**Product**
A manually operated metal-turning lathe (an engine lathe) with a digital position readout.

**Who needs it, and why**
- Repair and training shops that turn, face, bore, drill and thread one-off parts.
- Users change jobs many times a day, and trainees make mistakes.

**Work it must take**
- 300 mm diameter over the bed, 200 mm over the cross slide
- Shafts to 850 mm between centres, with 750 mm turned in one setting
- 45 mm bar through the spindle; 50 kg in the chuck
- 80 rpm or slower to 1,800 rpm or faster, no speed more than double the one below
- Power feeds of 0.1 to 0.8 mm a turn without opening a guard
- Coarse metric threads M5 to M36; inch threads of 8 to 20 per inch
- Work round within 0.01 mm, and parallel within 0.02 mm over 200 mm
- Position shown to 0.01 mm on three slides

**Loads**
- Cutting force 1,500 N, feed force 2,000 N, thrust on the tailstock 3,000 N
- 300 N from a foot

**Place and supply**
- Stands in a bay 2,200 mm long; passes a doorway 900 mm wide and 2,000 mm high with its slides at home
- 750 kg at most; uneven concrete floor
- 400 V three-phase, 2 kW at most
- Chips, oil and flood coolant all day; coolant supply built in

**Must fit**
- D1-5 chucks, Morse 3 tailstock tools, BXA tool holders

**Safety**
- EN ISO 23125 and EN 60204-1
- A foot can stop it from anywhere along the front; the spindle with its chuck stops from top speed within 5 s

**Volume and maker**
- 300 a year
- A machine-tool firm with machining, grinding, gear-cutting, sheet-metal, welding and paint shops. Foundries, forges, moulders, heat treaters and component dealers supply it.

## Design

**What the brief asks of the machine**

1. **Torque sets the drive.** A 1,500 N cut at the largest radius over the slide needs 1,500 × 0.1115 = 167 N m. At 1 m/s the same cut takes 1.5 kW, so the motor is 1.5 kW at 1,420 rpm, or 10.1 N m.
2. **Accuracy sets the frame.** The bed must be stiff, damped and adjustable for twist on a poor floor.

**Turning slowly with force, and fast**

3. **Gears, not an inverter on a belt.** A belt geared for 2,000 rpm from a motor running at double frequency multiplies torque by about 1.4. That gives 14 N m where 167 is needed. I use two A-section belts (80 to 110 mm pulleys), four sliding pairs (21/65, 30/56, 40/46, 50/36) and two ranges (20/96, 68/48), all module 2.
4. **The result** is eight speeds from 69.5 to 2,032 rpm, at most 1.66 apart. Lowest gear multiplies torque 20.4 times: 206 N m before losses, about 180 after.
5. **Spindle.** A 52 mm bore passes the bar. It is wider than a Morse 5 mouth, so the nose takes Morse 6. Taper roller bearings, 80 mm bore in front and 70 behind, are preloaded by one nut.

**Holding the tool true to the work**

6. **Bed: ribbed GJL-300 iron, 1,675 × 187 mm.** It has 10 mm walls and cross ribs every 200 mm. The walls alone, 174 mm high in mid-span, sag 1,500 × 1,102³ / (48 × 120,000 × 8.8 million) = 0.04 mm under the full cut, taken as simply supported. The ways are hardened and ground.
7. **Separate guides.** The saddle uses the front vee and rear flat; the tailstock uses the inner vee and flat. The tailstock base passes between the saddle's wings with 2 mm each side, so the tool reaches work near the centre.
8. **Stand: two welded pedestals, 4 mm sheet.** Iron pedestals with 10 mm walls would add about 80 kg and use most of the mass allowance. Six screw feet take the twist out of the bed.

**Feeding and threading without a wreck**

9. **Two rods.** The leadscrew (22 mm, pitch 4 mm) only cuts threads; a keyed feed rod does the rest. One sliding gear drives either rod, never both. A pin between the two lever shafts also stops the long feed and half nuts being shut together.
10. **Feed box.** With the 45 and 60 change gears, its 12 ratios give 0.077 to 1.16 mm a turn along the bed. Four spare gears and a 127/120 pair cover other pitches. Four more, of 44, 52, 68 and 76 teeth, must come with the machine in a box of their own and aren't in the model yet. They are there for 11, 13, 17 and 19 threads per inch, which the others can't cut: with the 60 driving and the box at 0.4, each cuts a quarter of its count.
11. **Overload.** Cone clutches are pressed by disc springs with about 1,650 N: 1,650 × 0.031 / sin 17° × 0.08 = 14 N m. At the rack that is 14 × 70/32 / 0.0105 = 2,900 N, or about 2,600 after friction. Brass pins of 2 mm protect both rods.
12. **Rack pinion sleeve.** It reaches over the leadscrew's cover. When the clutch slips, its root sees 2,900 / cos 20° × 75 / 1,480 = 156 MPa if the shaft inside carries nothing. I choose ductile GJS-600, since brittle grey iron leaves too little in hand.

**Stopping, guarding and keeping clean**

13. **Pedal across the whole gap.** It cuts the motor and brakes the input pulley. A foot at the far end puts 300 × 0.248 = 74 N m through the 1,067 mm tread. A 90 × 30 × 2 tube twists 0.3°; a 5 mm flat of similar weight would twist 15°, three times the 5° stroke.
14. **Guards.** The chuck guard has an interlock. A hood with 6 mm polycarbonate panes rolls on an overhead beam and follows the saddle through a sprung catch.
15. **Cabinet behind the headstock, motor below it.** A 367 mm cabinet at the end would make the machine 2,282 mm long, over the bay.
16. **Coolant.** The tray pulls out over a funnel, so no hose is undone. The tank and pump stand in the right pedestal.

**Making 300 a year**

- **Sand castings** (bed, headstock, feed box, saddle, apron, tailstock, steady): this volume repays patterns, not dies. They need draft, cores that can be supported, and machining stock.
- **Sheet and plate:** laser-cut, folded, welded and mostly powder coated. Bends have an inside radius near the sheet's thickness.
- **Gears:** C45, hobbed, with hardened teeth; the two clutch wheels are iron. Where a larger neighbour would block the hob, clusters are made in two or three pieces and pressed together.
- **Shafts, screws and quill:** turned, with the fine seats ground.
- **Bronze** for the nuts and worm wheel.
- **Bought:** motor, pump, chuck, bearings, belts, scales, readout, switchgear, hood rail, drag chains, handles, hinges and fasteners.

**Order of assembly**

1. Weld the pedestals; join them with the pedal, front panel and pan.
2. Bolt down the bed; fit the rack.
3. Bolt on the headstock. Build it from the lowest shaft up, pass the spindle in from the right, preload it and close the lid.
4. Add motor, brake, belts, feed box and change gears.
5. Build the apron on the bench; hang it on the saddle. Thread in the rods from the right; fit the end bracket and slides.
6. Add steady, tailstock, splash wall, cabinet, beam and hood.
7. Wire, fill, level and take a test cut.

**Check against the brief**

Every change named in this table must be made before release; the model below has none of them yet.

| Target | Verdict |
|---|---|
| 300 mm over bed | Met: 348, limited by the rear vee |
| 200 mm over slide | Met: 220 over its oilers |
| 850 mm between centres | Met: 1,060 from flange to quill, about 955 after the nose and two centres |
| 750 mm in one setting | Met: 880 carriage travel |
| 45 mm bar | Met: 52 bore |
| 50 kg in the chuck | To be tested |
| Speeds | Met: 69.5 to 2,032 rpm |
| Feeds | Met along the bed: 0.077 to 1.16 mm; missed across it, where the highest is 0.53. The cross screw must be driven 0.8 / 0.527 = 1.52 times as fast, and its clutch worked out again for 2,000 N |
| M5 to M36 | Met, with spare gears |
| 8 to 20 per inch | Met for 8, 9, 10, 12, 14, 15, 16, 18 and 20 with the drawn gears; missed for 11, 13, 17 and 19 until the four further gears are added |
| Roundness, parallelism | To be tested |
| Readout 0.01 mm | Met: scales resolve 0.005 |
| 1,500 N cut | Missed in part: 180 N m holds it up to 240 mm diameter, and 1,200 N at 300 mm; tooth life to be tested. The slowest pair must become 19/67 and the low range 18/98: 180 × 1.14 × 1.13 = 232 N m, where 1,500 × 0.15 = 225 is needed, with speeds at most 1.89 apart. That is only 3% in hand, so the drive's losses must be measured before these teeth are settled. The low range's pinion then carries a quarter more; its steel and the room round the larger wheels must be worked out again |
| 2,000 N feed | Not shown yet: the clutch gives about 2,600 along the bed, but 2,200 after 0.05 mm of wear, both on an assumed friction of 0.08. Its slip force and the tooth life are to be tested |
| 3,000 N thrust | To be tested |
| 300 N foot | To be tested on the whole linkage |
| Bay 2,200 mm | Met: 1,915 with the tailstock at its stop |
| Doorway | Met: 774 deep, 1,579 high |
| 750 kg | Met: 650 dry |
| 2 kW | To be tested: the ratings add up to 1.7, but the motor's losses come on top |
| Floor and coolant duty | To be tested |
| Chuck, tailstock and tool interfaces | Met: D1-5, Morse 3, BXA |
| Foot stop along the front | Missed in part: the pedal spans the 1,083 mm between the pedestals, not the space in front of them. The tread must run on there, over the stand's full 1,800 mm; its arms and twist have to be worked out again |
| Stop within 5 s | To be tested: about 1.4 s for the chuck alone at 100 N on the pedal |
| Safety standards | To be tested |

**Weak spots**

- The 20-tooth layshaft pinion sees 2,150 / (16 × 2 × 0.32) = 210 MPa at rated torque, and about double at a hard start.
- The rack pinion sees about 300 MPa at 2,000 N, and 435 when the clutch slips at 2,900. Both pinions stay open until their teeth are worked out for fatigue, with the steel and hardening chosen to suit.
- Wear of 0.05 mm on a clutch cone costs about 15% of its grip, until the flange is drawn in from the front.
- Gears may only be shifted at rest.

design.py (build123d, millimetres) builds the pieces and their assembly, and ends with product, the parts list, where each made piece names the folder of its shop programs. Its other words: bodies: what moves as one, the first standing still; joins: how the copies of a body hold; joints: a tree, each at 0 in the pose drawn; stops: copies that meet at the end of a range; loops: pins that close a linkage; couples: gears, screws, belts and cables; followers: pushed along until they touch; springs: their two ends; order: each copy with the way it comes from, and how far; show: about six seconds of the product at work; yearly: how many are made in a year; spec: the ratings, loads, sizes and flows of such a product; drives: what moves each axis; tools: tool points with their payload; harnesses: wires and cables with their ends, holds and runs, cut to length; fills: oil, gas, sand, potting or vacuum in a vessel, not drawn; tolerances: datums, sizes and fits that matter, by piece. Part 1 of 13:

FILE: design.py
"""Geared-head engine lathe, 179 x 1000, with a three-axis readout.

x runs along the bed from the left pedestal's side, y = 0 is the spindle's axis with the operator at -y, and z is up from the floor.
Outlines are drawn in y, z for the axis X; in x, z for Y; and in x, y for Z. A third number on a point rounds that corner.
"""

import math
from functools import cache

from build123d import *


PLANES = {"X": Plane.YZ, "Y": Plane.XZ, "Z": Plane.XY}
WAYS = {"+X": (1, 0, 0), "-X": (-1, 0, 0), "+Y": (0, 1, 0), "-Y": (0, -1, 0), "+Z": (0, 0, 1), "-Z": (0, 0, -1)}
ORIGIN = (0, 0)


def along(way, x, y, z, turn=0):
    """A place whose z axis points this way, turned about it."""
    return Plane((x, y, z), WAYS["+Y" if way[1] == "X" else "+X"], WAYS[way]).location * Rot(0, 0, turn)


def polar(r, angle, centre=(0, 0)):
    return centre[0] + r * math.cos(math.radians(angle)), centre[1] + r * math.sin(math.radians(angle))


def bearing_of(a, b):
    """The angle at which b lies, seen from a."""
    return math.degrees(math.atan2(b[1] - a[1], b[0] - a[0]))


def apex(a, ra, b, rb):
    """The point at ra from a and rb from b, to the left of the line from a to b."""
    d = math.dist(a, b)
    return polar(ra, bearing_of(a, b) + math.degrees(math.acos((ra * ra + d * d - rb * rb) / (2 * ra * d))), a)


def meshing(phase, count, at, other_count, other_at):
    """The angle at which a gear has a tooth, when its mate has one at phase."""
    line = bearing_of(at, other_at)
    return line + 180 + (180 + (line - phase) * count) / other_count


def grid(us, vs):
    return [(u, v) for u in us for v in vs]


def shifted(points, du, dv=0):
    return [(u + du, v + dv, *rest) for u, v, *rest in points]


# ---- Fits, sheet and standard parts
RUN, PRESS, HUB_PRESS, TIGHT_PRESS, END_PLAY = 0.04, 0.03, 0.05, 0.08, 0.2
THIN, SHEET, PLATE = 1.5, 2, 3
DRAFT, TICK_D = 1.2, 1
PITCH = {4: 0.7, 5: 0.8, 6: 1, 8: 1.25, 10: 1.5, 12: 1.75, 16: 2}
CLEAR = {4: 4.5, 5: 5.5, 6: 6.6, 8: 9, 10: 11, 12: 13.5}
CLINCH, CLINCH_BODY = {4: 5.4, 5: 6.4}, {4: 7.9, 5: 8.7}  # self-clinching nuts: the hole in the sheet, and the body
CAP_HEAD = {4: 7, 5: 8.5, 6: 10, 8: 13, 10: 16}
SOCKET = {4: 3, 5: 4, 6: 5, 8: 6, 10: 8}
BUTTON_HEAD = {4: (7.6, 2.5), 5: (9.5, 3), 6: (10.5, 4), 8: (14, 5)}
HEXAGON = {5: (8, 3.5, 4.7), 6: (10, 4, 5.2), 8: (13, 5.3, 6.8), 10: (16, 6.4, 8.4), 12: (18, 7.5, 10.8), 16: (24, 10, 14.8)}  # across flats, head, nut
KEYS = {16: (5, 5, 3), 19: (6, 6, 3.5), 20: (6, 6, 3.5), 24: (8, 7, 4), 25: (8, 7, 4), 72: (12, 8, 5)}  # DIN 6885: width, height, depth in the shaft
KEY_PLAY, KEY_TOP = 0.04, 0.2
FLAT, FLAT_LONG = 1, 10  # the flat under a set screw
BALL_PROUD = 0.165  # how far a plunger's free ball stands out, in thread diameters
DISC_SPRING = (12.2, 25, 1.5, 2.05)  # DIN 2093 A: bore, outside, thickness, free height
CIRCLIPS = {16: (15.2, 1, 2.2, 3.7, 1.7), 20: (19, 1.2, 2.6, 4, 2), 72: (69, 2.5, 6.8, 8.2, 3)}  # DIN 471: groove, thickness, width, lug, plier hole
BALL_BEARINGS = {6204: (20, 28.6, 47, 14)}  # bore, inner ring, outside, width

# ---- Main sizes
AXIS_Z, CENTRE_HEIGHT = 1148, 179
BED_TOP = AXIS_Z - CENTRE_HEIGHT
BED_X0, BED_X1, BED_HALF, BED_WALL = 90, 1765, 93.5, 72
FRONT_VEE, REAR_VEE, VEE_HALF, VEE_H = -76, 45, 12, 10
RODS_Y, SCREW_Z, FEED_Z, START_AT = -128, 880, 820, (-106, 766)
BRACKET_FRONT, COVER_TOP, COVER_BOTTOM = -152, 908, 815  # the cover hides the leadscrew and the feed rod
MOTOR_PAD = 94

# ---- Stand
STAND_LONG, LEFT_W, RIGHT_W, PED_FRONT, PED_BACK = 1800, 420, 295, -200, 195
RIGHT_X = STAND_LONG - RIGHT_W
GAP_X, GAP_HALF = (LEFT_W + RIGHT_X) / 2, (RIGHT_X - LEFT_W) / 2
PED_T, BASE_T, TOP_T, PED_Z0, BASE_Z, PED_TOP = 4, 10, 12, 5, 25, 672  # thicknesses
PED_Z1, PAN_FLOOR = PED_TOP - TOP_T, PED_TOP + PLATE
LEFT_FEET, RIGHT_FEET = grid((90, 370), (-150, 145)), grid([RIGHT_W / 2], (-150, 145))
ANCHOR_D, ANCHOR_STEP = 14, 45  # a hole for an M12 floor anchor beside each outer foot
LEFT_BOLTS, RIGHT_BOLTS = grid((135, 392), (-92, 92)), grid((1575, 1690), (-92, 92))
DRAWER_X, DRAWER_Z, DRAWER_PITCH, DRAWER_HALF, DRAWER_DEEP, DRAWER_OUT = 223, 129, 139.5, 151, 370, 280
DRAWER_BOX_HALF, DRAWER_FLOOR, DRAWER_RIM = 134, 8, 105
DRAWER_LEVELS = [DRAWER_Z + k * DRAWER_PITCH for k in range(3)]
DOOR_X0, DOOR_X1, DOOR_Z0, DOOR_Z1, DOOR_PIVOT, LUG_T = 1566, 1727, 134, 549, (1702, -190), 8
PULL_AT, LATCH_AT, PULL_HOLE, LATCH_HOLE = (1644, 497), (1606, 332), (98, 20), (28, 82)
PANEL_FRONT, PANEL_BACK, PANEL_Z, PANEL_H, TAB_W = -73, 187, 133, 377, 38
PANEL_SCREWS = grid((TAB_W / 2 - GAP_HALF, GAP_HALF - TAB_W / 2), (31, PANEL_H - 31))
TRAY_Y, TRAY_Z, TRAY_DEEP, TRAY_H, TRAY_HALF = -160, 556, 350, 92, GAP_HALF - 6
WELL_HALF, WELL_DROP, OUTLET_LONG = 340, 25, 6  # the tray is deeper between its two wings
HANDLE_HALF, HANDLE_UP, HANDLE_OUT = 285, 36, 39
PEDAL_PINS = grid((-7, 7), [0])  # across the pedal's lever and shaft
DRAIN_AT, DRAIN_D, OUTLET_D, CUP_D, SPOUT_LONG = (GAP_X + 295, -10), 32, 55, 64, 25
STRAINER = [ORIGIN] + [polar(7.5 * ring, 60 * k / ring) for ring in (1, 2, 3) for k in range(6 * ring)]  # 37 holes of 5 pass 25 L/min under a head of 47
PAN_X0, PAN_X1, PAN_FRONT, PAN_BACK, PAN_RIM = -26, 1802, -173, 215, 716
CONSOLE_TOP, CONSOLE_EDGE, SKIRT_Z, SKIRT_NOTCH = (-198, PAN_RIM), (-256, 664), 630, (407, 1502, 651)
BUTTONS = {"power lamp": 88, "coolant switch": 138, "light switch": 188, "jog button": 238, "left stop": 292, "right stop": 1694}
BUTTON_HOLE, BUTTON_DEEP = 22.3, 30
STOP_PLATE, STOP_PLATE_SCREWS = (112, 62), grid((-46, 46), [0])
PEDAL_AT, PEDAL_REACH, PEDAL_ARM_T, PEDAL_STOP_R = (60, 90), 248, 8, 110
TREAD_W, TREAD_H, TREAD_WALL, TREAD_TOP = 90, 30, 2, 20  # a closed tube
PEDAL_SWING, PEDAL_RESERVE = 5, 4  # degrees until the brake touches, and beyond that for spring and wear
PEDAL_LEVER_X, PEDAL_SPRING_R, LINK_R, LINK_X, LINK_T, LINK_TOP = 50.7, 90, 54, 65, 5, 1060
LINK_AT = (LINK_X + LINK_T / 2, PEDAL_AT[0] - LINK_R)
TANK_X, TANK_Y, TANK_Z, TANK_HALF, TANK_LONG, TANK_H = RIGHT_X + RIGHT_W / 2, -70, 103, 125, 255, 162
TANK_TOP, TANK_SCREWS, TANK_INLET = TANK_Z + TANK_H + PLATE, grid((-110, 110), (25, 230)), (-50, DRAIN_AT[1] - TANK_Y)
PUMP_Y, PUMP_SCREWS, PUMP_OUTLET = 110, [polar(57.5, 45 + 90 * k) for k in range(4)], (78, 0, 29)
HATCH_TOP, HATCH_LAP = 480, 24
HATCH_SCREWS = grid((-110, 110), (TANK_Z - HATCH_LAP / 2, HATCH_TOP + HATCH_LAP / 2))

# ---- Bed and rods; the bed's heights count from its flat ways
SHEAR, BED_INNER, BED_GAP, BED_SOLE, BED_STOCK = 17, 62, 32, PAN_FLOOR - BED_TOP, 4
FOOT_HALF, FOOT_T, FOOT_XS, ARCH = 108, 30, (443, 1545), [(443, -240), (608, -191), (1367, -191), (1545, -250)]
RIB_T, RIB_TOP, RIB_XS = 10, -62, range(560, 1600, 200)
RACK_M, RACK_X, RACK_W, RACK_TEETH, RACK_PITCH_Z = 1.5, 402, 14, 240, -35.5
RACK_LONG = RACK_TEETH * RACK_M * math.pi
RACK_SCREWS, RACK_PINS = grid((42, 288, 364, 552, 741, 929, 1013, 1089), [-25]), grid((22, 308, 344, 949, 993, 1109), [-25])
COUPLING_X, COUPLING_LONG, COUPLING_D, SHEAR_PINS = 400, 50, 27, (12, 38)
SHEAR_D, SHEAR_PRESS = 2, 0.02  # brass: it lets go at 11.5 N m, which is 6300 N at the half nuts and 2.5 times what threading asks
LEAD_D, LEAD_PITCH, FEED_D, START_D, BRACKET_X0 = 22, 4, 20, 18, 1718
BRACKET_BOLTS, COVER_SCREWS, BRACKET_OILERS = grid([1741], (798, 850)), grid((387, 1756), [862]), grid([1728], (FEED_Z, SCREW_Z))
STOP_X, STOP_LONG, STOP_AT, STOP_SCREWS, THIMBLE_LONG = 395, 42, (-103, 14), grid((10, 32), [-105]), 48
SCALE_H, SCALE_T, SCALE_TAB, SCALE_SLOT, HEAD_SEAT, HEAD_SCREWS = 22, 18, 12, 8.5, 8, grid((-27, 27), [-24])
BED_SCALE_AT, BED_SCALE_HALF, TAIL_STOP_AT = (1025, 905), 520, (1756, -44)
START_CAM_X, SWITCH_CAM_T, START_CAM_FACE = 380, 10, 24
START_SWITCHES = [(START_CAM_X + SWITCH_CAM_T / 2, START_AT[1] + z) for z in (-11, 11)]

# ---- Headstock
HEAD_X0, HEAD_X1, HEAD_FRONT, HEAD_BACK, HEAD_RIM, HEAD_SKIRT = BED_X0, 375, -198, 198, 106, -192
ROOM_X0, ROOM_X1, ROOM_FRONT, ROOM_BACK, ROOM_FLOOR, PAD_X0, PAD_X1, BOSS_Y = 103, 359, -186, 188, -159, 118, 340, -126
LID_T, FASCIA_X0, FASCIA_X1, FASCIA_Z0 = 12, 6, 373, 728
LID_TOP, FASCIA_Y = AXIS_Z + HEAD_RIM + 1 + LID_T, HEAD_FRONT - SHEET
HEAD_BOLTS, LID_SCREWS, FASCIA_SCREWS = grid((150, 318), (-44, 72)), grid((97, 367), (-180, 0, 180)), grid((110, 355), (790, 1240))
FILLER_AT, HEAD_DRAIN, HEAD_GLASS, DRO_AT = (150, 130), (-165, -148), (-135, -128), (141, -122)
DRO_SCREWS = [polar(31, 45 + 90 * k, DRO_AT) for k in range(4)]
HEAD_M, SPEED_B, RANGE_B, REVERSE_B, FORK_GAP, COLLAR_T = 2, 14, 16, 12, 5.4, 2.6
SPEED_PAIRS = {21: 65, 30: 56, 40: 46, 50: 36}  # with the belts and the two ranges: 70 to 2030 rpm
INPUT_GEARS = {50: 121, 40: 173, 21: 189, 30: 241}  # teeth: x
LAY_GEARS, INPUT_KEYS = {36: 136, 46: 158, 65: 189, 56: 211}, (150, 207)
HIGH_PAIR, LOW_PAIR, TAKEOFF_T, IDLER_T = (68, 48), (20, 96), 48, 32
HIGH_X, BULL_X, LOW_X, TAKEOFF_X, REVERSE_X = 257, 283, 316, 142.5, 156.5
SPEED_SHIFT, RANGE_SHIFT, REVERSE_SHIFT = 15, 34, 26
LAY, REVERSE = polar(HEAD_M * sum(HIGH_PAIR) / 2, -5), polar(HEAD_M * TAKEOFF_T, 225)
INPUT = polar(HEAD_M * (21 + SPEED_PAIRS[21]) / 2, -95, LAY)
IDLER = apex((0, 0), HEAD_M * (TAKEOFF_T + IDLER_T) / 2, REVERSE, HEAD_M * (TAKEOFF_T + IDLER_T) / 2)
SPINDLE_AXIS, LAY_AXIS, INPUT_AXIS, REVERSE_AXIS, IDLER_AXIS = shifted([(0, 0), LAY, INPUT, REVERSE, IDLER], 0, AXIS_Z)
IDLER_END, REVERSE_SEATS = REVERSE_X + REVERSE_SHIFT + REVERSE_B, (PAD_X0 - 14, 216)
REVERSE_CLIPS = (REVERSE_SEATS[0] - 1.25, PAD_X0 + 0.05, REVERSE_X - 11.3, IDLER_END + 0.1)
NOSE_X, NOSE_D, NOSE_H, NOSE_ANGLE, FLANGE_D, FLANGE_T, STUD_D, STUD_CIRCLE = 425, 82.563, 13, 7.125, 146, 37.5, 19, 104.8  # D1-5, ISO 702-2
SPINDLE_BORE, SPINDLE_D, SPINDLE_END, MT6_D, MT6_TAPER = 52, 72, 12, 63.348, 0.05214  # Morse 6
FRONT_BEARING, REAR_BEARING, REAR_SEAT = (80, 140, 28.25, 22), (70, 125, 26.25, 21), 114  # 30216 and 30214: bore, outside, width, cup
FRONT_SEAT, NUT_X = HEAD_X1 - FRONT_BEARING[2], REAR_SEAT - REAR_BEARING[2]
CAM_D, CAM_PILOT, CAM_SIDE, CAM_FLOOR, CAM_LONG, CAM_SEAT = 19, 16, 14, 34, 35, 30.5  # a cam's heights count from the floor of its bore
CAM_LOBE, CAM_THROW, CAM_TURN, CAM_KEEPER_R, CAM_SPRING = 16, 1, 135, 13, 8  # the lobe bites after CAM_TURN degrees, a quarter turn before its dead centre
CAM_STUD = STUD_CIRCLE / 2 - CAM_FLOOR
LOBE_AT, LOBE_ENDS = polar(CAM_THROW, CAM_TURN + 180), (CAM_STUD - 9, CAM_STUD + 9)
STUDS = [polar(STUD_CIRCLE / 2, 60 * k) for k in range(6)]
FRONT_DRAIN, REAR_DRAIN, DRAIN_WAY = 76, 68, 260  # where the oil that the covers catch runs back
PLUG_LONG, PLUG_HEAD, PLUG_HEAD_T = PAD_X0 - 14 - HEAD_X0, 50, 3
RIGHT_PLUG_X = PAD_X1 + 14 + END_PLAY
CHUCK_D, CHUCK_LONG = 178, 76
FRONT_COVER_T, GUARD_SEAT, GUARD_PIN = 11, 200, polar(116, -30)
FRONT_COVER_SCREWS, REAR_COVER_SCREWS = [polar(92, 20 + 90 * k) for k in range(4)], [polar(72, 65 + 90 * k) for k in range(4)]
GUARD_RING_X = HEAD_X1 + FRONT_COVER_T + PLATE + 2 * END_PLAY
KNOBS = {"speed": (166, 1191), "range": (259, 1191), "reverse": (166, 1082), "doubler": (143, 895), "divider": (239, 895), "output": (331, 895), "series": (157, 793)}
HEAD_KNOBS, BOX_KNOBS = list(KNOBS)[:3], list(KNOBS)[3:]
SELECTOR_KNOB, SERIES_KNOB, KNOB_H, DETENT_R = (56, 44), (68, 50), 49, 19  # skirt and grip
KNOB_Y, CRANK_T, CRANK_SEAT, SELECTOR_CRANK = FASCIA_Y - END_PLAY, 6, 10, 33
FORK_BAR, CAM_R, CAM_T, FORK_SCREWS, RANGE_SLOT_X = (-90, 82), 34, 12, [(-104, 62), (-87, 62)], 268
FORK_XS = [LAY_GEARS[count] + SPEED_B + COLLAR_T + FORK_GAP / 2 for count in (36, 65)]
FORK_PIN = (KNOBS["speed"][0] - CAM_R - FORK_XS[0], KNOBS["speed"][1] - AXIS_Z)
CRANKS = {"range": (50, RANGE_SLOT_X, 1, (0, RANGE_SHIFT)), "reverse": (SELECTOR_CRANK, REVERSE_X - 3.5, -1, (0, REVERSE_SHIFT / 2, REVERSE_SHIFT))}  # radius, the pin's x, up or down, shifts

# ---- Motor, brake and change gears
MOTOR_X, MOTOR_PLATE_T, MOTOR_H, MOTOR_Z = 75, 12, 90, 822  # IEC 90L B3
MOTOR_AXIS = (MOTOR_PAD + MOTOR_PLATE_T + MOTOR_H, MOTOR_Z)
MOTOR_FEET, MOTOR_PLATE_BOLTS = grid((MOTOR_X + 56, MOTOR_X + 181), (MOTOR_Z - 70, MOTOR_Z + 70)), grid((102, 290), (746, 900))
MOTOR_GLAND = (180, MOTOR_AXIS[0] + 105, MOTOR_Z + 45)
PULLEY_X, BELT_XS, MOTOR_PULLEY, INPUT_PULLEY, DRUM_D, INPUT_PULLEY_LONG = 25, (10, 25), 80, 110, 84, 55  # section A, groove pitch 15
BRAKE_X, BRAKE_T, BRAKE_PIVOT, BRAKE_GAP, ANCHOR_SEAT, ANCHOR_THROW, ANCHOR_HEAD = LINK_X + LINK_T + END_PLAY, 10, polar(72, 20, INPUT_AXIS), 2, 20, 2.5, 3
BRAKE_BOLT = (BRAKE_PIVOT[0] - ANCHOR_THROW, BRAKE_PIVOT[1])
SHOE_X, LINING_W, LINING_T, LINING_SPAN = 61.5, 18, 4, (55, 165)  # 100 N on the pedal brake with 15 N m, at 0.7 MPa
SHOE_AT = polar(BRAKE_GAP, sum(LINING_SPAN) / 2, INPUT_AXIS)
CHANGE_M, CHANGE_B, CHANGE_X, CHANGE_TEETH = 1.25, 14, 50, (45, 127, 60)
# The spare gears lie in the top drawer. With them and the feed box: pitches of 0.2 to 16 and of 1.5 to 60 to the inch; feeds of 0.04 to 3.1 along and 0.017 to 1.4 across.
SPARE_TEETH, INCH_X = (30, 40, 56, 80), CHANGE_X - CHANGE_B - 2
UPPER_AXIS, MIDDLE_AXIS = (RODS_Y, SCREW_Z), (RODS_Y, FEED_Z)
SWING_R = CHANGE_M * sum(CHANGE_TEETH[1:]) / 2
SWING_AXIS = apex(REVERSE_AXIS, CHANGE_M * sum(CHANGE_TEETH[:2]) / 2, UPPER_AXIS, SWING_R)
SWING_X, SWING_BOLT, SWING_PHASE = HEAD_X0 - 12, (90, 10), meshing(0, CHANGE_TEETH[0], REVERSE_AXIS, CHANGE_TEETH[1], SWING_AXIS)
END_COVER_BACK, COVER_POSTS = 250, [(-168, 1095), (54, 800)]

# ---- Feed box
BOX_FRONT, BOX_BACK, BOX_TOP, BOX_WEB, BOX_X0, BOX_X1, BOX_BOSS_X = -186, -80, AXIS_Z + HEAD_SKIRT - 1, (190, 214), 106, 359, 399.8
BOX_STEP = (-BED_HALF - 2, BED_TOP - 20)
BOX_BOLTS, BOX_SCREWS = [(245, 760), (335, 760), (150, 925), (335, 925)], grid((98, 202, 367), (772, 936))
BOX_GLASS, LOWER_AXIS = (290, 828), (RODS_Y, 775)  # the oil stands in the middle of the glass
BOX_PLUGS, BOX_DRAIN, SEAL_ROOM = [(-100, 748), (-165, 920)], (-155, 743), 4  # the left room's drain and the filler; the right room's drain; the room for a seal outside each bush
BOX_JOURNAL, BOX_SEAL_D, BOX_SEAL_DEEP = 16, 22, 3.5  # each selector shaft leaves the cover through a lip ring
BOX_SELECTORS = [KNOBS[name] for name in BOX_KNOBS]
FEED_M, FEED_B, FEED_SHIFT, FEED_GROOVE = 1.25, 10, 11, 6.4
STACK_X, RELAY_X, OUTPUT_X, DOG_X = 107.5, 215.2, 300, 346.2
SERIES_X, SERIES_COLLAR = STACK_X + 3 * FEED_SHIFT, 1.5
BOX_FORKS = {name: x + FEED_B + FEED_GROOVE / 2 for name, x in zip(BOX_KNOBS, (STACK_X + FEED_SHIFT, RELAY_X + FEED_SHIFT, OUTPUT_X, SERIES_X))}
BAR_Y, BAR_DROP, BOX_SLOT = -171, 30, 7
UPPER_BAR, LOWER_BAR = (BAR_Y, SCREW_Z - BAR_DROP), (BAR_Y, LOWER_AXIS[1] - BAR_DROP)
CRANKS |= {name: (SELECTOR_CRANK, x + BOX_SLOT, -1, [k * FEED_SHIFT for k in ((-2, 0, 2) if name == "series" else (0, 1, 2))]) for name, x in BOX_FORKS.items()}
INPUT_CLIPS, LOWER_CLIPS = (SWING_X - 1.2, STACK_X - 1.1), (STACK_X - 1.1, BOX_WEB[0] - 1.05, RELAY_X + FEED_B)
UPPER_CLIPS, MIDDLE_CLIPS = (RELAY_X - 1.1, OUTPUT_X - 1.1), (RELAY_X + 3 * FEED_SHIFT + FEED_B + END_PLAY, BOX_X1 - 1.2, HEAD_X1 + END_PLAY)

# ---- Carriage; x counts from the cross slide's middle, z from the flat ways
CARRIAGE_X, CARRIAGE_TRAVEL, CROSS_TRAVEL, TOP_TRAVEL = 1000, (-450, 430), (-120, 65), (-40, 55)
CARRIAGE = Pos(CARRIAGE_X, 0, BED_TOP)
SADDLE_X0, SADDLE_X1, SADDLE_FRONT, SADDLE_BACK, BRIDGE_BACK, WING_INNER = -107, 182, -225, 140, 166, (-58, 63)
WING_TOP, SADDLE_TOP, APRON_TOP, KEEPER_T, WIPER_T = 26, 34, -SHEAR - RUN, 8, 2.5
APRON_SCREWS, KEEPER_SCREWS = [(-95, -213), (128, -213), (168, -213), (168, -175)], grid((-85, 15, 115), (-105, 105))
LOCK_AT = (155, -105)  # the carriage's lock
SADDLE_OILERS, WIPER_SCREWS, BUFFER_AT, BUFFER_TIP = grid((-88, 163), (FRONT_VEE, 78)), grid((-9, 9), [16]), (-45, 12), 87
CROSS_HALF, CROSS_Y0, CROSS_Y1, CROSS_TOP, CROSS_TAIL, CROSS_TAIL_H, GIB = 60, -140, 200, 67.5, 26, 14, 7
CROSS_AT, CROSS_PITCH, CROSS_NUT_Y, CROSS_NUT_HALF, CROSS_BRACKET_LONG = (0, 26), 3, 70, 18, 38  # Tr 14 x 3, left hand
CROSS_GIB_SCREWS, CROSS_BRACKET_SCREWS = grid((-115, -20, 80, 175), [SADDLE_TOP + CROSS_TAIL_H / 2]), grid((-31, 31), [-12])
CROSS_SCALE_AT, CROSS_SCALE_HALF, CROSS_HEAD_Y = (30, 52), 150, 5
CROSS_WIPER_SCREWS = grid((-38, 38), [55])
CROSS_OILERS, SCREW_COVER_SCREWS, SCREW_COVER_LONG = grid((-50, 0, 50), [40]), grid((-22, 22), [60]), 60
NUT_SLIT, NUT_WEB, BACKLASH_AT = (7, 12), -8, (5.5, 15)  # the cross nut's slit, its foot, and the screw that spreads it
SWIVEL_Y, SWIVEL_D, SWIVEL_DISC, SWIVEL_TOP, SWIVEL_PIN, SWIVEL_ENDS, T_CIRCLE, T_ENTRY = -80, 120, 81, 98, 25, (-44, 104), 49, -12
SWIVEL = CARRIAGE * Pos(0, SWIVEL_Y)
TOP_X0, TOP_X1, TOP_HALF, TOP_TOP, TOP_TAIL, TOP_TAIL_H, TOP_SCREW_Z, TOP_PITCH, TOP_NUT_X = -60, 150, 40, 138, 15, 10, 118, 2, 80
TOP_GIB_SCREWS, TOP_BRACKET_SCREWS, TOP_COVER_SCREWS = grid((-35, 45, 125), [SWIVEL_TOP + TOP_TAIL_H / 2]), grid((-31, 31), [4]), grid((50, 120), [-33])
TOP_SCALE_AT, TOP_SCALE_HALF, TOP_HEAD_X = (48, 116), 95, 62
TOP_OILERS = grid([62], (0, 33))
POST_X, POST_HALF, POST_TOP, PISTON_Z, BXA_W, BXA_DEEP = -8, 33, 204, 173, 45.5, 10.6  # BXA quick-change post
POST, POST_CAM = SWIVEL * Pos(POST_X, 0), polar(1.5, 225)  # the cam bites 45 degrees before its dead centre, and on the second dovetail a quarter turn later
PISTON_WAYS, PISTON_PIN_R, PISTON_NECK = ("-X", "+Y"), 25, 12  # for turning, and for facing and boring; a pin from below keeps each piston in
STUD_FLATS = POST_TOP + 34
PISTON_PINS = [(-PISTON_PIN_R, 0), (0, PISTON_PIN_R)]
HOLDER_FACE, HOLDER_TOP, HEIGHT_SCREW_X, TOOL_SCREWS = -74, CENTRE_HEIGHT + 16, -51, grid([-66], (-33, -18, 18, 33))
APRON_DIAL, CROSS_DIAL, TOP_DIAL = (76, 16, 24, 60, 6), (60, 27, 22, 60, 6), (44, 27, 18, 40, 4)  # diameter, bore, length, ticks, plunger
APRON_WHEEL, CROSS_WHEEL, TOP_WHEEL = (142, 16, 48, 20), (88, 12, 28, 14), (54, 12, 26, 12)  # diameter, bore, height, rim
WHEEL_HUB, WHEEL_SCREW_Z, CROSS_TURN, TOP_TURN = 19, 6, -28, -35
THRUST_T = 4  # a needle thrust bearing with its washers
TOP_RECESS = THRUST_T + 0.5
SCREW_THRUSTS = {"cross": CROSS_BRACKET_LONG, "top": 12 - TOP_RECESS}  # the bracket between each feed screw's two thrust bearings
STANDPIPE_AT, FOOT_SCREWS, VALVE_Z, VALVE_LONG, BALL_Z, G_HALF, G_QUARTER = (197, 153), grid((113, 130), [14]), 173, 58, 27, 20.96, 13.16
HOSE_WAY, HOSE_PATH = 218, [(0, 0, 12), (0, 0, 36), (150, 0, 196), (235, 0, 186), (295, 0, 120), (305, 0, 84)]
HOSE_SEAT = CARRIAGE * along("+Z", *STANDPIPE_AT, VALVE_Z + VALVE_LONG, HOSE_WAY)
DRIVER_SCREWS, CATCH_SCREWS = [(-196, 14), (-165, -6)], grid((-305, -291), [99])
CATCH_AT, CATCH_TOP, CATCH_D, CATCH_BALL_Z, CATCH_RAMP, STRIKER_T = (-7, -305), 133, 12, 139.5, 35, 8

# ---- Apron
APRON_X0, APRON_BACK, APRON_LOW, APRON_ROOM, SUMP_T = -112, -161, -217, (-213, -171), 12
SUMP_SCREWS, APRON_GLASS, APRON_FILLER = grid((-90, 40, 164), (-219, -166)), (139, -192), (-190, -115)
PINION_T, PINION_SHIFT, WHEEL_T, HAND_T, CLUTCH_T, WORM_PINION_T, WORM_WHEEL_T, LONG_TRAIN, CROSS_TRAIN = 14, 0.3, 70, 32, 65, 40, 24, (32, 44), (64, 32)
FEED_GEAR_B, WORM_D, WORM_HALF, WORM_HUB, WORM_HUB_D, WORM_TIP, WORM_ROOT = 10, 36, 13, 22.5, 30, 1.1, 32.25
# A feed lever's 135 degrees screw its spindle 1.5 into its flange: 0.4 shuts the cone, and 1.1 squeezes five disc springs in series to 1650 N.
# The clutch then slips at 14 N m, which is 2600 N at the tool. Wear of 0.05 on the cone's face costs 15% of that, until it is taken up.
# Take-up, from the front: each flange stands TAKE_UP off the apron on two jack screws, and two cap screws draw it in and lock it. This also sets the gap at assembly.
CLUTCH_HALF, CLUTCH_TURN, CLUTCH_BORE, CLUTCH_SCREW, CLUTCH_PITCH = (APRON_ROOM[1] - APRON_ROOM[0]) / 2 - END_PLAY, 135, 32, 20, 4  # Tr 20 x 4, which locks itself
CLUTCH_Y, CLUTCH_STROKE, CLUTCH_DISCS, TAKE_UP = APRON_ROOM[1] - CLUTCH_HALF, CLUTCH_PITCH * CLUTCH_TURN / 360, 5, 1.5
CONE_D, CONE_ANGLE, CONE_GAP, CONE_ENDS, CONE_FLOOR = 61, 17, 0.4, (-7, 1), 3  # heights count from the clutch wheel's middle
CLUTCH_PINION_B, LONG_IDLER_B = 9, 8.5  # narrow enough to stay clear of the wheels over the whole take-up
CLUTCH_FLANGES, CLUTCH_FACE = {"feed": (62, 23.5), "clutch": (86, 30)}, 12  # diameter, the screws' radius; the height of the face
CLUTCH_STOP_R, CLUTCH_STOP_WAY, CLUTCH_DETENT_WAY, CLUTCH_SPARE = 13.5, 90, 120, 8  # the stop pin's arc is longer than the turn, so that the hub seats
LONG_GEAR_Y, CROSS_GEAR_Y = CLUTCH_Y + 1.5 * FEED_GEAR_B + 1, CLUTCH_Y - FEED_GEAR_B / 2 - 1
PINION_AT, CLUTCH_LEVER_AT, FEED_LEVER_AT, NUT_LEVER_AT = (-46, RACK_PITCH_Z - RACK_M * (PINION_T / 2 + PINION_SHIFT)), (47, -150), (57, -53), (130, -119)
HAND_AT = polar(RACK_M * (WHEEL_T + HAND_T) / 2, 248, PINION_AT)
SLEEVE_FLANGE, SLEEVE_FLANGE_T, SLEEVE_SCREWS = 54, 7, [polar(20.5, 45 + 90 * k) for k in range(4)]
ROD_Z, UNDER_COVER = FEED_Z - BED_TOP, COVER_BOTTOM - BED_TOP - 4  # all that reaches from the apron to the rods passes under the cover
WORM_Z = ROD_Z - (WORM_D + RACK_M * WORM_WHEEL_T) / 2
WORM_AT = (CLUTCH_LEVER_AT[0] - math.sqrt((RACK_M * (CLUTCH_T + WORM_PINION_T) / 2) ** 2 - (CLUTCH_LEVER_AT[1] - WORM_Z) ** 2), WORM_Z)
LONG_IDLER_AT = apex(CLUTCH_LEVER_AT, RACK_M * sum(LONG_TRAIN) / 2, PINION_AT, RACK_M * (WHEEL_T + LONG_TRAIN[1]) / 2)
CROSS_IDLER_AT = apex(FEED_LEVER_AT, RACK_M * sum(CROSS_TRAIN) / 2, CROSS_AT, RACK_M * ((PINION_T + CROSS_TRAIN[1]) / 2 + PINION_SHIFT))
NUT_X0, NUT_MIDDLE, NUT_X1, NUT_LEG, NUT_OPEN, NUT_TURN, NUT_PINS = 81, 113, 145, (-23, -12), 6, 30, {1: (119, -165), -1: (93, -171)}
NUT_ROOM = NUT_LEG[1] + 4  # each half is cut back to here beside its leg, for the other's
GUIDE_X0, GUIDE_X1, GUIDE_LOW, GUIDE_BRIDGE, GUIDE_TOP, GUIDE_T = NUT_X0 - 20, NUT_X1 + 20, -215, -163, -139, 32
GUIDE_SCREWS, GUIDE_PINS = grid((NUT_X0 - 10, NUT_X1 + 10), (-206, -172)), grid((NUT_X0 - 10, NUT_X1 + 10), [-189])
INTERLOCK_D, INTERLOCK_LIFT, INTERLOCK_WAY, INTERLOCK_SPAN = 4, 1.5, bearing_of(CLUTCH_LEVER_AT, NUT_LEVER_AT), math.dist(CLUTCH_LEVER_AT, NUT_LEVER_AT)
INTERLOCK_FLAT, INTERLOCK_ENDS = 6 - INTERLOCK_LIFT, [polar(r, INTERLOCK_WAY, CLUTCH_LEVER_AT) for r in (5, INTERLOCK_SPAN - 5)]
INTERLOCK_SCREWS = [polar(5.6, INTERLOCK_WAY + side, polar(r, INTERLOCK_WAY, CLUTCH_LEVER_AT)) for r in (22, 62) for side in (-90, 90)]
INTERLOCK = CARRIAGE * Pos(CLUTCH_LEVER_AT[0], APRON_BACK - INTERLOCK_D / 2, CLUTCH_LEVER_AT[1]) * Rot(0, 90 - INTERLOCK_WAY, 0)
CLUTCHES = {"feed": (FEED_LEVER_AT, 95), "clutch": (CLUTCH_LEVER_AT, INTERLOCK_WAY)}  # the cross and the long feed: each spindle's place, and how it is turned when open
WORM_SCREWS, LEVER_STOP_R = grid((WORM_AT[0] - 40, WORM_AT[0] + 40), [UNDER_COVER - 6]), 11.5
TROUGH_SCREWS, TROUGH_PORT = shifted(grid((-35, 35), [-3]), *WORM_AT), (WORM_AT[0] + 15, WORM_Z - 17)
START_HUB_X, START_TURN, START_DETENT_R, START_SCREWS, START_BUFFER = 240, 15, 16, [(-187, -193), (-171, -205)], (-146, -212)
GATE_LIFT, GATE_SLOT, GATE_SPRING, START_EYE = 3, 2, 16, 14  # the start lever is pushed GATE_LIFT to the right before it can leave neutral
GATE_END, GATE_SHOULDER = -START_EYE - GATE_SPRING - 2, -START_EYE - GATE_LIFT - END_PLAY
LEVER_D, CLAMP_LEVER_D, START_SPOT = 10, 12, (5, 12)  # the depth and diameter of the spot face on which the start lever's hole is drilled
ARMS = {**dict.fromkeys(CLUTCHES, (8, 28, -120, 70)), "nut": (16, 15, 40, 12), "start": (21, 15, 66, 33), "post": (22, POST_TOP + 11, 0, 7)}  # radius, height, way, rise

# ---- Tailstock and steady
TAIL_X, TAIL_LONG, TAIL_SIDES, TAIL_BASE, TAIL_FOOT, TAIL_COLUMN, TAIL_OFF = 1530, 193, (-56, 61), 52, 88, 38, 240
TAILSTOCK = Pos(TAIL_X, 0, BED_TOP)
BARREL_X0, BARREL_X1, BARREL_HALF, TAIL_FLANGE_T, TAIL_OILER_X = -62, 178, 34, 14, 110
TAIL_FLANGE_SCREWS = [polar(27, 45 + 90 * k) for k in range(4)]
QUILL_X, QUILL_D, QUILL_LONG, QUILL_PITCH, QUILL_TRAVEL, QUILL_KEY_X, QUILL_NUT_LONG = -117, 42, 215, 2, (-54, 46), -53, 30
MT3_D, MT3_TAPER, MT3_DEEP = 23.825, 0.0502, 84  # Morse 3
QUILL_TAIL_D, QUILL_TAIL = QUILL_D - 1.5 * RUN, QUILL_NUT_LONG + 10  # ground under size where the pressed nut swells it
QUILL_TICKS, TICK_DEEP, EYE_HALF, CLAMP_LEVER = range(10, 111, 5), 0.2, 11, 120
COTTER_AT, ECCENTRIC_AT, THROW, CLAMP_TURN, SETOVER_AT, CLAMP_PLATE_T = (-26, CENTRE_HEIGHT - 27), (62, 106), 2, 60, (112, 64), 15
TONGUE_W, TONGUE_H, LUG_H, DOG_D, KEY_SEAT = 30, 5, 18, 5.5, CENTRE_HEIGHT - BARREL_HALF + 4.5
TAIL_DIAL, TAIL_WHEEL = (60, 27, 22, 40, 6), (135, 12, 45, 20)
SCREW_THRUSTS["tail"] = TAIL_FLANGE_T
ARMS["tail"] = (13, 54, -88, 0)
STEADY_X, STEADY_HALF, STEADY_IN, STEADY_OUT, STEADY_BOSS, STEADY_LUG, STEADY_BOLT_X, STEADY_FOOT, STEADY_OFF = 1337, 13, 48, 74, 119, 89, 28, 20, 450
RING_HALF, RING_WEB, RING_RIM, FINGER_BOSS_D, LOCK_LUG_D, LOCK_SEAT, LOCK_PAD = 11, 8, 8, 30, 24, 21, 20
COLUMN_HALF, COLUMN_BACK, COLUMN_RIB, COLUMN_TOP, POCKET_TOP = 38, -10, 9, -58, -82
HINGE_PLAY = 1  # the ears of the steady's hinge stay as cast
STEADY = Pos(STEADY_X, 0, AXIS_Z)
FINGER_WAYS, FINGER_TIP, FINGER_LONG, FINGER_LOCK = (90, 210, 330), 7, 64, 64

# ---- Guards, cabinet and readout
CABINET_X0, CABINET_X1, CABINET_BACK, CABINET_Z0, BEAM_Z0, BEAM_Z1 = 105, 472, 391, 1004, 1444, 1494
MOTOR_GUARD_BACK, BELT_WALL_TOP = 385, 1052
WALL_X1, WALL_Y, WALL_KNEE, WALL_FOOT, CHEEK_FRONT = 1748, 330, 965, 690, 130
WALL_XS = range(520, 1701, 295)
WALL_SCREWS, BEAM_SCREWS, ROOF_SCREWS = grid(WALL_XS, [701]), grid(WALL_XS, [312]), grid((180, 400), [312])
FLAP_XS, FLAP_Z, FLAP_W, FLAP_HALF, HINGE_ZS, HINGE_SCREWS = (527, 1655), 1221, 516, 150, (-117, 117), grid([12], (-19, 19))
FLAP_SWITCH_X, FLAP_SWITCH_SCREWS, FLAP_GROMMET_Z, KEY_Z, KEY_SCREWS, FLAP_SWINGS = 464, grid([0], (-12, 12)), -95, 50, (540, 554), (129.4, 171)
BEAM_FRONT, BEAM_BROW, BEAM_END_T = -31, 11, 5
CAP_SCREWS = [(40, 1484), (180, 1484), (310, 1478), (40, 1456), (180, 1456)]
HOOD_X, HOOD_HALF, HOOD_TRAVEL, HOOD_BACK, HOOD_TOP, HOOD_LOW, HOOD_KNEE, HOOD_BROW = 1030, 150, (-450, 520), 360, 1551, 1117, (-311, 1295), -82
RAIL_Z, RAIL_X, RAIL_LONG, BLOCK_X, BLOCK_HALF, BUFFER_D = 1472, 445, 1240, 107, 29, 15  # profile rail 15
RAIL_SCREWS, BLOCK_SCREWS = grid(range(RAIL_X + 20, RAIL_X + RAIL_LONG, 120), [RAIL_Z]), grid((-13, 13), (-13, 13))
HOOD_SCREWS = [point for side in (-1, 1) for point in shifted(BLOCK_SCREWS, side * BLOCK_X, RAIL_Z)]
HOOD_BUFFERS = [(HOOD_X + travel + side * (BLOCK_X + BLOCK_HALF + BUFFER_D / 2), RAIL_Z) for travel, side in zip(HOOD_TRAVEL, (-1, 1))]
LOWER_WINDOW, UPPER_WINDOW, PANE_T, HANDLE_SPAN, HOOD_HANDLE_Z = (216, 96, 14), (244, 174, 6), 6, 120, 1137
PANE_LAP = 22  # the panes are bolted to studs from inside
HOOD_LAMP_AT, GLIDE_SCREWS, GLIDE_T, CHUCK_LAMP_AT, CHUCK_LAMP_SCREWS = (100, 1427), grid((28, 60), [1511]), 12, (385, 105), grid((-34, 34), [0])
GUARD_X0, GUARD_X1, GUARD_R, GUARD_SPAN, GUARD_OPEN, GUARD_HANDLE_WAY, GUARD_RIM, GUARD_SWITCH_WAY = HEAD_X1 + FRONT_COVER_T + END_PLAY, 558, 195, (82, 183), 100, 178, 126, -57
CABINET_SCREWS, CABINET_DOOR_X, CABINET_DOOR_HALF, CABINET_HINGE_ZS, LOCK_X, FLAP_BUFFER = grid((130, 335), (1110, 1235)), 129, 217, (-150, 150), 316, (376, 1090)
CABINET_DOOR = Pos(CABINET_DOOR_X, CABINET_BACK, (CABINET_Z0 + BEAM_Z0) / 2)
REBATE_DEEP, REBATE_OPENING, DOOR_SEAL = 6.5, (6, 335, -206, 206), (5, 6)  # from the door's hinge and face; the foam's width and free height
DRO_POST_H, DRO_W, DRO_H, DRO_FRONT, DRO_BACK = 94, 284, 218, -28, 20
DRO_SWING, DRO_SPIGOT, DRO_SOCKET, DRO_NECK, DRO_PIN_Z, DRO_LOCK_Z = 25, 16, 30, 13, 5, 17  # the case swivels on the post's spigot
READOUT = Pos(*DRO_AT, LID_TOP + DRO_POST_H)

# ---- Electrics and coolant line
PLATE_Y, PLATE_X0, PLATE_X1, PLATE_Z0, PLATE_Z1, TERMINAL_Y, BLOCK_W, BLOCK_H, UNIT_H = 218, 139, 462, 1040, 1400, 250, 25, 56, 80
PLATE_STUDS = [(146, 1050), (453, 1050), (146, 1328), (453, 1390)]
RAIL_X0, RAIL_ZS, DUCT_ZS, DUCT_X, DUCT_W, DUCT_H = 139, (1085, 1222, 1368), (1148, 1298), 454, 25, 100
LONG_RAILS, SHORT_RAILS = grid([RAIL_X0 + 150], RAIL_ZS[:2]), grid((RAIL_X0 + 55, RAIL_X0 + 225), RAIL_ZS[2:])
RAIL_HOLES, DUCT_HOLES = {300: 137, 110: 42}, {300: 112}  # length: the screws' distance from the middle
RISER_Z = (sum(DUCT_ZS) - BLOCK_W) / 2  # two of the upright duct's slots face the level ducts
DIN_UNITS = {"Motor breaker": (45, 76), "Contactor": (45, 84), "Control breaker": (36, 70), "Power supply": (36, 110), "Safety relay": (45, 100)}  # width, depth
SWITCHGEAR = {"Q1": "Motor breaker", "K1": "Contactor", "K2": "Contactor", "Q2": "Motor breaker", "K3": "Contactor", "F1": "Control breaker", "G1": "Power supply"}
UNIT_AT = {name: (RAIL_X0 + sum(DIN_UNITS[p][0] for p in list(SWITCHGEAR.values())[:k]) + DIN_UNITS[piece][0] / 2, RAIL_ZS[1]) for k, (name, piece) in enumerate(SWITCHGEAR.items())}
UNIT_AT["K0"], SWITCHGEAR["K0"] = (RAIL_X0 + 191, RAIL_ZS[2]), "Safety relay"
LOWER_BLOCKS = ("end cover", "motor", "mains", "pedal", "console a", "console", "console b", "pump", "right stop", "forward", "backward", "chuck guard")
BLOCK_AT = {name: (RAIL_X0 + (k + 0.5) * BLOCK_W, RAIL_ZS[0]) for k, name in enumerate(LOWER_BLOCKS)}
BLOCK_AT |= {name: (RAIL_X0 + x, RAIL_ZS[2]) for name, x in (("readout", 21), ("chuck lamp", 96), ("hood lamp", 71), ("left flap", 239), ("right flap", 264))}
MAIN_SWITCH_AT, SENSOR_AT, EARTH_STUD, DOOR_STUD = (330, 1350), (214, 1075), (290, 1240), (66, -40)
MAIN_SWITCH_SCREWS, SENSOR_SCREWS = shifted(grid((-28, 28), (-28, 28)), *MAIN_SWITCH_AT), shifted(grid([0], (-11, 11)), *SENSOR_AT)
LIMIT_LONG, LIMIT_MIDDLE, LIMIT_SEAT, LIMIT_SCREWS = 69, 12.7, 3, grid((-10, 10), [-36])  # EN 50047
PEDAL_CAM_R = 38  # the switch is forced open before the brake touches, and has travel left at the pedal's stop
LIMIT_SWITCHES = {"pedal": along("+X", PED_T, PEDAL_AT[0] + PEDAL_CAM_R, PEDAL_AT[1], 180),
                  "chuck guard": along("+X", HEAD_X1, *polar(GUARD_RIM, GUARD_SWITCH_WAY, SPINDLE_AXIS), GUARD_SWITCH_WAY + 90)}
CHAIN, CHAIN_AT = (18, 37, 75, 275, 31), (CARRIAGE_X + 110, 200, 755)  # inside height and width, radius, straight runs, link; the mouth
HOOD_CHAIN, HOOD_CHAIN_AT, HOOD_GROMMET = (10, 15, 40, 300, 20), (HOOD_X - 60, 378, 1402), (-125, 1533)
CHAIN_TOP, HOOD_CHAIN_TOP = [at[2] + 2 * chain[2] + chain[0] + 5 for chain, at in ((CHAIN, CHAIN_AT), (HOOD_CHAIN, HOOD_CHAIN_AT))]
CHAIN_SCREWS, CARRIER_SCREWS, SCALE_BRACKET_SCREWS = grid((8, 22), [0]), grid((88, 124), [4]), grid((-20, 20), [0])
HOSE_D, GLAND_H, TIE_H, CHAIN_TIE, CHAIN_END, END_GAP, END_T = 12, 22, 4, 20, 30, 1, 8  # an end bracket's length, its gap over the last link, and its web
CARRIER_Z, CARRIER_TIE = CHAIN_TOP + END_GAP + END_T, CHAIN_AT[0] + 115  # the leads rise through the carrier, and are tied again on top of it
HOOD_END_SCREWS = shifted(CHAIN_SCREWS, HOOD_CHAIN_AT[0] - HOOD_X, HOOD_CHAIN_TOP + END_GAP + END_T / 2)
PUMP_ELBOW = along("+X", TANK_X + PUMP_OUTLET[0], PUMP_Y, TANK_TOP + PUMP_OUTLET[2], 90)
FOOT_ELBOW = CARRIAGE * along("-Z", *STANDPIPE_AT, 2, 15)

# Glands: the piece that each sits in, the cable's diameter, and its place.
GLANDS = {name: ("Cabinet floor", 8 if name in ("motor", "mains", "console", "pump") else 5, along("-Z", BLOCK_AT[name][0], TERMINAL_Y, CABINET_Z0))
          for name in LOWER_BLOCKS if name not in ("console a", "console b")}
GLANDS |= {
    "readout earth": ("Cabinet body", 5, along("-Y", 122, HEAD_BACK, 1427)),
    "readout": ("Cabinet body", 5, along("-Y", BLOCK_AT["readout"][0], HEAD_BACK, 1427)),
    "chuck lamp": ("Cabinet body", 5, along("-Y", 272, HEAD_BACK, 1360)),
    "left flap": ("Cabinet body", 5, along("+X", CABINET_X1, 350, 1396)),
    "right flap": ("Cabinet body", 5, along("+X", CABINET_X1, 345, 1425)),
    "hood lamp": ("Cabinet body", 5, along("+X", CABINET_X1, 370, 1420)),
    "mains inlet": ("Motor guard", 8, along("+Y", BLOCK_AT["mains"][0], MOTOR_GUARD_BACK, 935)),
    "pedal inlet": ("Left pedestal back", 5, along("+Y", BLOCK_AT["pedal"][0], PED_BACK, 610)),
    "console inlet": ("Left pedestal back", 8, along("+Y", BLOCK_AT["console"][0], PED_BACK, 610)),
    "pump inlet": ("Right pedestal back", 8, along("+Y", 1600, PED_BACK, 610)),
    "right stop inlet": ("Right pedestal back", 5, along("+Y", 1650, PED_BACK, 610)),
    "forward outlet": ("Bed", 5, along("+Y", 400, BED_WALL, 750)),
    "backward outlet": ("Bed", 5, along("+Y", 410, BED_WALL, 782)),
    "motor box": ("Motor housing", 8, along("+Z", *MOTOR_GLAND)),
    "pump box": ("Coolant pump", 8, along("+Z", TANK_X, PUMP_Y - 70, TANK_TOP + 136)),
    "coolant": ("Right pedestal top", HOSE_D, along("+Z", 1715, 150, PAN_FLOOR)),
    **{f"{name} switch": ("Limit switch", 5, place * along("-Y", 0, -LIMIT_LONG, LIMIT_MIDDLE)) for name, place in LIMIT_SWITCHES.items()},
    **{f"{name} flap switch": ("Door switch", 5, along("-Z", x, WALL_Y - SHEET - 15, FLAP_Z - 26)) for name, x in (("left", FLAP_XS[0] + FLAP_SWITCH_X), ("right", FLAP_XS[1] - FLAP_SWITCH_X))},
}
NUT_HOSTS = ("Cabinet floor", "Cabinet body", "Motor guard")

TIE_SCREW = 11

# Tie mounts: the piece that carries them, the way they look, the way the cable runs, and their places. On castings they are screwed, on sheet welded.
TIES = {
    "guard": ("Motor guard", "-Y", "-Z", [(BLOCK_AT[name][0], MOTOR_GUARD_BACK - SHEET, z) for name in ("pedal", "console", "pump") for z in (880, 750)]),
    "pedal": ("Left pedestal back", "+X", "-Z", [(PED_T, PEDAL_AT[0] + PEDAL_CAM_R, z) for z in (530, 400, 270)]),
    "left top": ("Left pedestal top", "-Z", "-Y", [(BLOCK_AT["console"][0], y, PED_Z1) for y in (100, -85)]),
    "right top": ("Right pedestal top", "-Z", "-Y", [(1650, y, PED_Z1) for y in (100, -110)]),
    "pan": ("Pan", "-Z", "+X", [(x, 205, PED_TOP) for x in range(500, 1501, 250)]),
    "cabinet": ("Cabinet body", "-X", "+Z", [(CABINET_X0, 262, z) for z in (1030, 1180)]),
    "cabinet top": ("Cabinet body", "-X", "-Y", [(CABINET_X0, 225, 1360)]),
    "inside": ("Cabinet body", "+X", "+Z", [(CABINET_X0 + SHEET, 262, 1340)]),
    "beam": ("Beam floor", "-Z", "+X", [(315, CHUCK_LAMP_AT[1], BEAM_Z0)]),
    "left flap": ("Left flap", "+Y", "-X", [(FLAP_XS[0] + x, WALL_Y, FLAP_Z + FLAP_GROMMET_Z) for x in (380, 250, 120)]),
    "left hinge": ("Left flap", "+Y", "+Z", [(FLAP_XS[0] + 22, WALL_Y, FLAP_Z)]),
    "right flap": ("Right flap", "+Y", "+X", [(FLAP_XS[1] - x, WALL_Y, FLAP_Z + FLAP_GROMMET_Z) for x in (380, 250, 120)]),
    "right hinge": ("Right flap", "+Y", "+Z", [(FLAP_XS[1] - 55, WALL_Y, FLAP_Z)]),
    "wall": ("Splash wall", "+Y", "-X", [*[(x, WALL_Y, 1388) for x in range(1600, 900, -210)], (760, WALL_Y, 1425), (580, WALL_Y, 1425)]),
    "lamp wall": ("Splash wall", "+Y", "+X", [(x, WALL_Y, 1437) for x in (640, 820)]),
    "hood shelf": ("Hood chain shelf", "+Z", "+X", [(HOOD_CHAIN_AT[0] - CHAIN_TIE, *HOOD_CHAIN_AT[1:])]),
    "hood": ("Hood side", "+X", "-Y", [(HOOD_X - HOOD_HALF + SHEET, y, z) for y, z in ((270, 1533), (120, 1533), (-20, 1533), (-10, 1427))]),
    "shelf": ("Chain shelf", "+Z", "-X", [(CHAIN_AT[0] + x, CHAIN_AT[1] + y, CHAIN_AT[2]) for x, y in ((CHAIN_TIE, -9), (CHAIN_TIE, 9), (400, 9))]),
    "carrier": ("Chain carrier", "+Z", "+X", [(CARRIER_TIE, CHAIN_AT[1] - 9, CARRIER_Z + PLATE)]),
    "bed": ("Bed", "+Y", "-X", [(x, BED_WALL, 830) for x in range(1100, 400, -160)]),
    "bed end": ("Bed", "+Y", "-X", [(x, BED_HALF, 952) for x in (330, 200)]),
    "saddle": ("Saddle", "+Z", "+Y", [(CARRIAGE_X + 84, y, BED_TOP + WING_TOP) for y in (-72, 100)]),
}
SCREWED_TIES = ("Bed", "Saddle")


# ---- Features

def rect(u0, u1, v0, v1, r=0):
    return [(u0, v0, r), (u1, v0, r), (u1, v1, r), (u0, v1, r)]


def centred(w, h, r=0, at=ORIGIN):
    return rect(at[0] - w / 2, at[0] + w / 2, at[1] - h / 2, at[1] + h / 2, r)


def hexagon(flats):
    return [polar(flats / math.sqrt(3), 60 * k) for k in range(6)]


def disc(d, at=ORIGIN):
    return Face(Wire.make_circle(d / 2, Plane((*at, 0))))


def bordered(*edges):
    """A face inside lines (two points each) and arcs (three)."""
    return Face(Wire([Edge.make_line(*e) if len(e) == 2 else Edge.make_three_point_arc(*e) for e in edges if math.dist(e[0], e[-1]) > 1e-6]))


def link(a, da, b, db):
    """The outline round two circles."""
    line, spread = bearing_of(a, b), math.degrees(math.acos((da - db) / 2 / math.dist(a, b)))
    first = [polar(da / 2, line + t, a) for t in (spread, 180, -spread)]
    second = [polar(db / 2, line + t, b) for t in (-spread, 0, spread)]
    return bordered(first, (first[2], second[0]), second, (second[2], first[0]))


def sector(r0, r1, start, end, at=ORIGIN, round_ends=False):
    outer, inner = [[polar(r, t, at) for t in (start, (start + end) / 2, end)] for r in (r1, r0)]
    tip = lambda t, side: [polar((r1 - r0) / 2, t + side, polar((r0 + r1) / 2, t, at))] * round_ends
    return bordered(outer, (outer[2], *tip(end, 90), inner[2]), inner[::-1], (inner[0], *tip(start, -90), outer[0]))


def stop_slot(r, pin, start, end, at=ORIGIN):
    """An arc in which a pin has side play and meets both ends."""
    short = math.degrees(0.2 / r)
    return sector(r - pin / 2 - 0.2, r + pin / 2 + 0.2, start + short, end - short, at, True)


def face_of(outline):
    if isinstance(outline, Face):
        return outline
    corners = []
    for before, point, after in zip(outline[-1:] + outline[:-1], outline, outline[1:] + outline[:1]):
        here, r = Vector(*point[:2]), sum(point[2:])
        a, b = (Vector(*before[:2]) - here).normalized(), (Vector(*after[:2]) - here).normalized()
        half = math.radians(a.get_angle(b)) / 2
        arc = [a * (r / math.tan(half)), (a + b).normalized() * (r / math.sin(half) - r), b * (r / math.tan(half))] if r else [Vector()]
        corners.append([tuple(here + v)[:2] for v in arc])
    return bordered(*[edge for this, then in zip(corners, corners[1:] + corners[:1]) for edge in (this, (this[-1], then[0]))])


def prism(axis, outline, a, b, mode=Mode.ADD, at=(ORIGIN,)):
    """Extrudes an outline, or copies of it, from a to b along an axis."""
    plane, sense = PLANES[axis], -1 if axis == "Y" else 1
    with BuildSketch(plane.offset(sense * a)) as sketch:
        with Locations(*at):
            add(face_of(outline))
    extrude(sketch.sketch, amount=abs(b - a), dir=plane.z_dir * math.copysign(1, sense * (b - a)), mode=mode)


def cut(axis, outline, a, b, at=(ORIGIN,)):
    prism(axis, outline, a, b, Mode.SUBTRACT, at)


def bosses(axis, d, points, a, b):
    prism(axis, disc(d), a, b, at=points)


def holes(axis, d, points, a, b):
    cut(axis, disc(d), a, b, points)


def counterbores(axis, d, points, mouth, seat, end):
    holes(axis, CAP_HEAD[d] + 1, points, mouth, seat)
    holes(axis, CLEAR[d], points, seat, end)
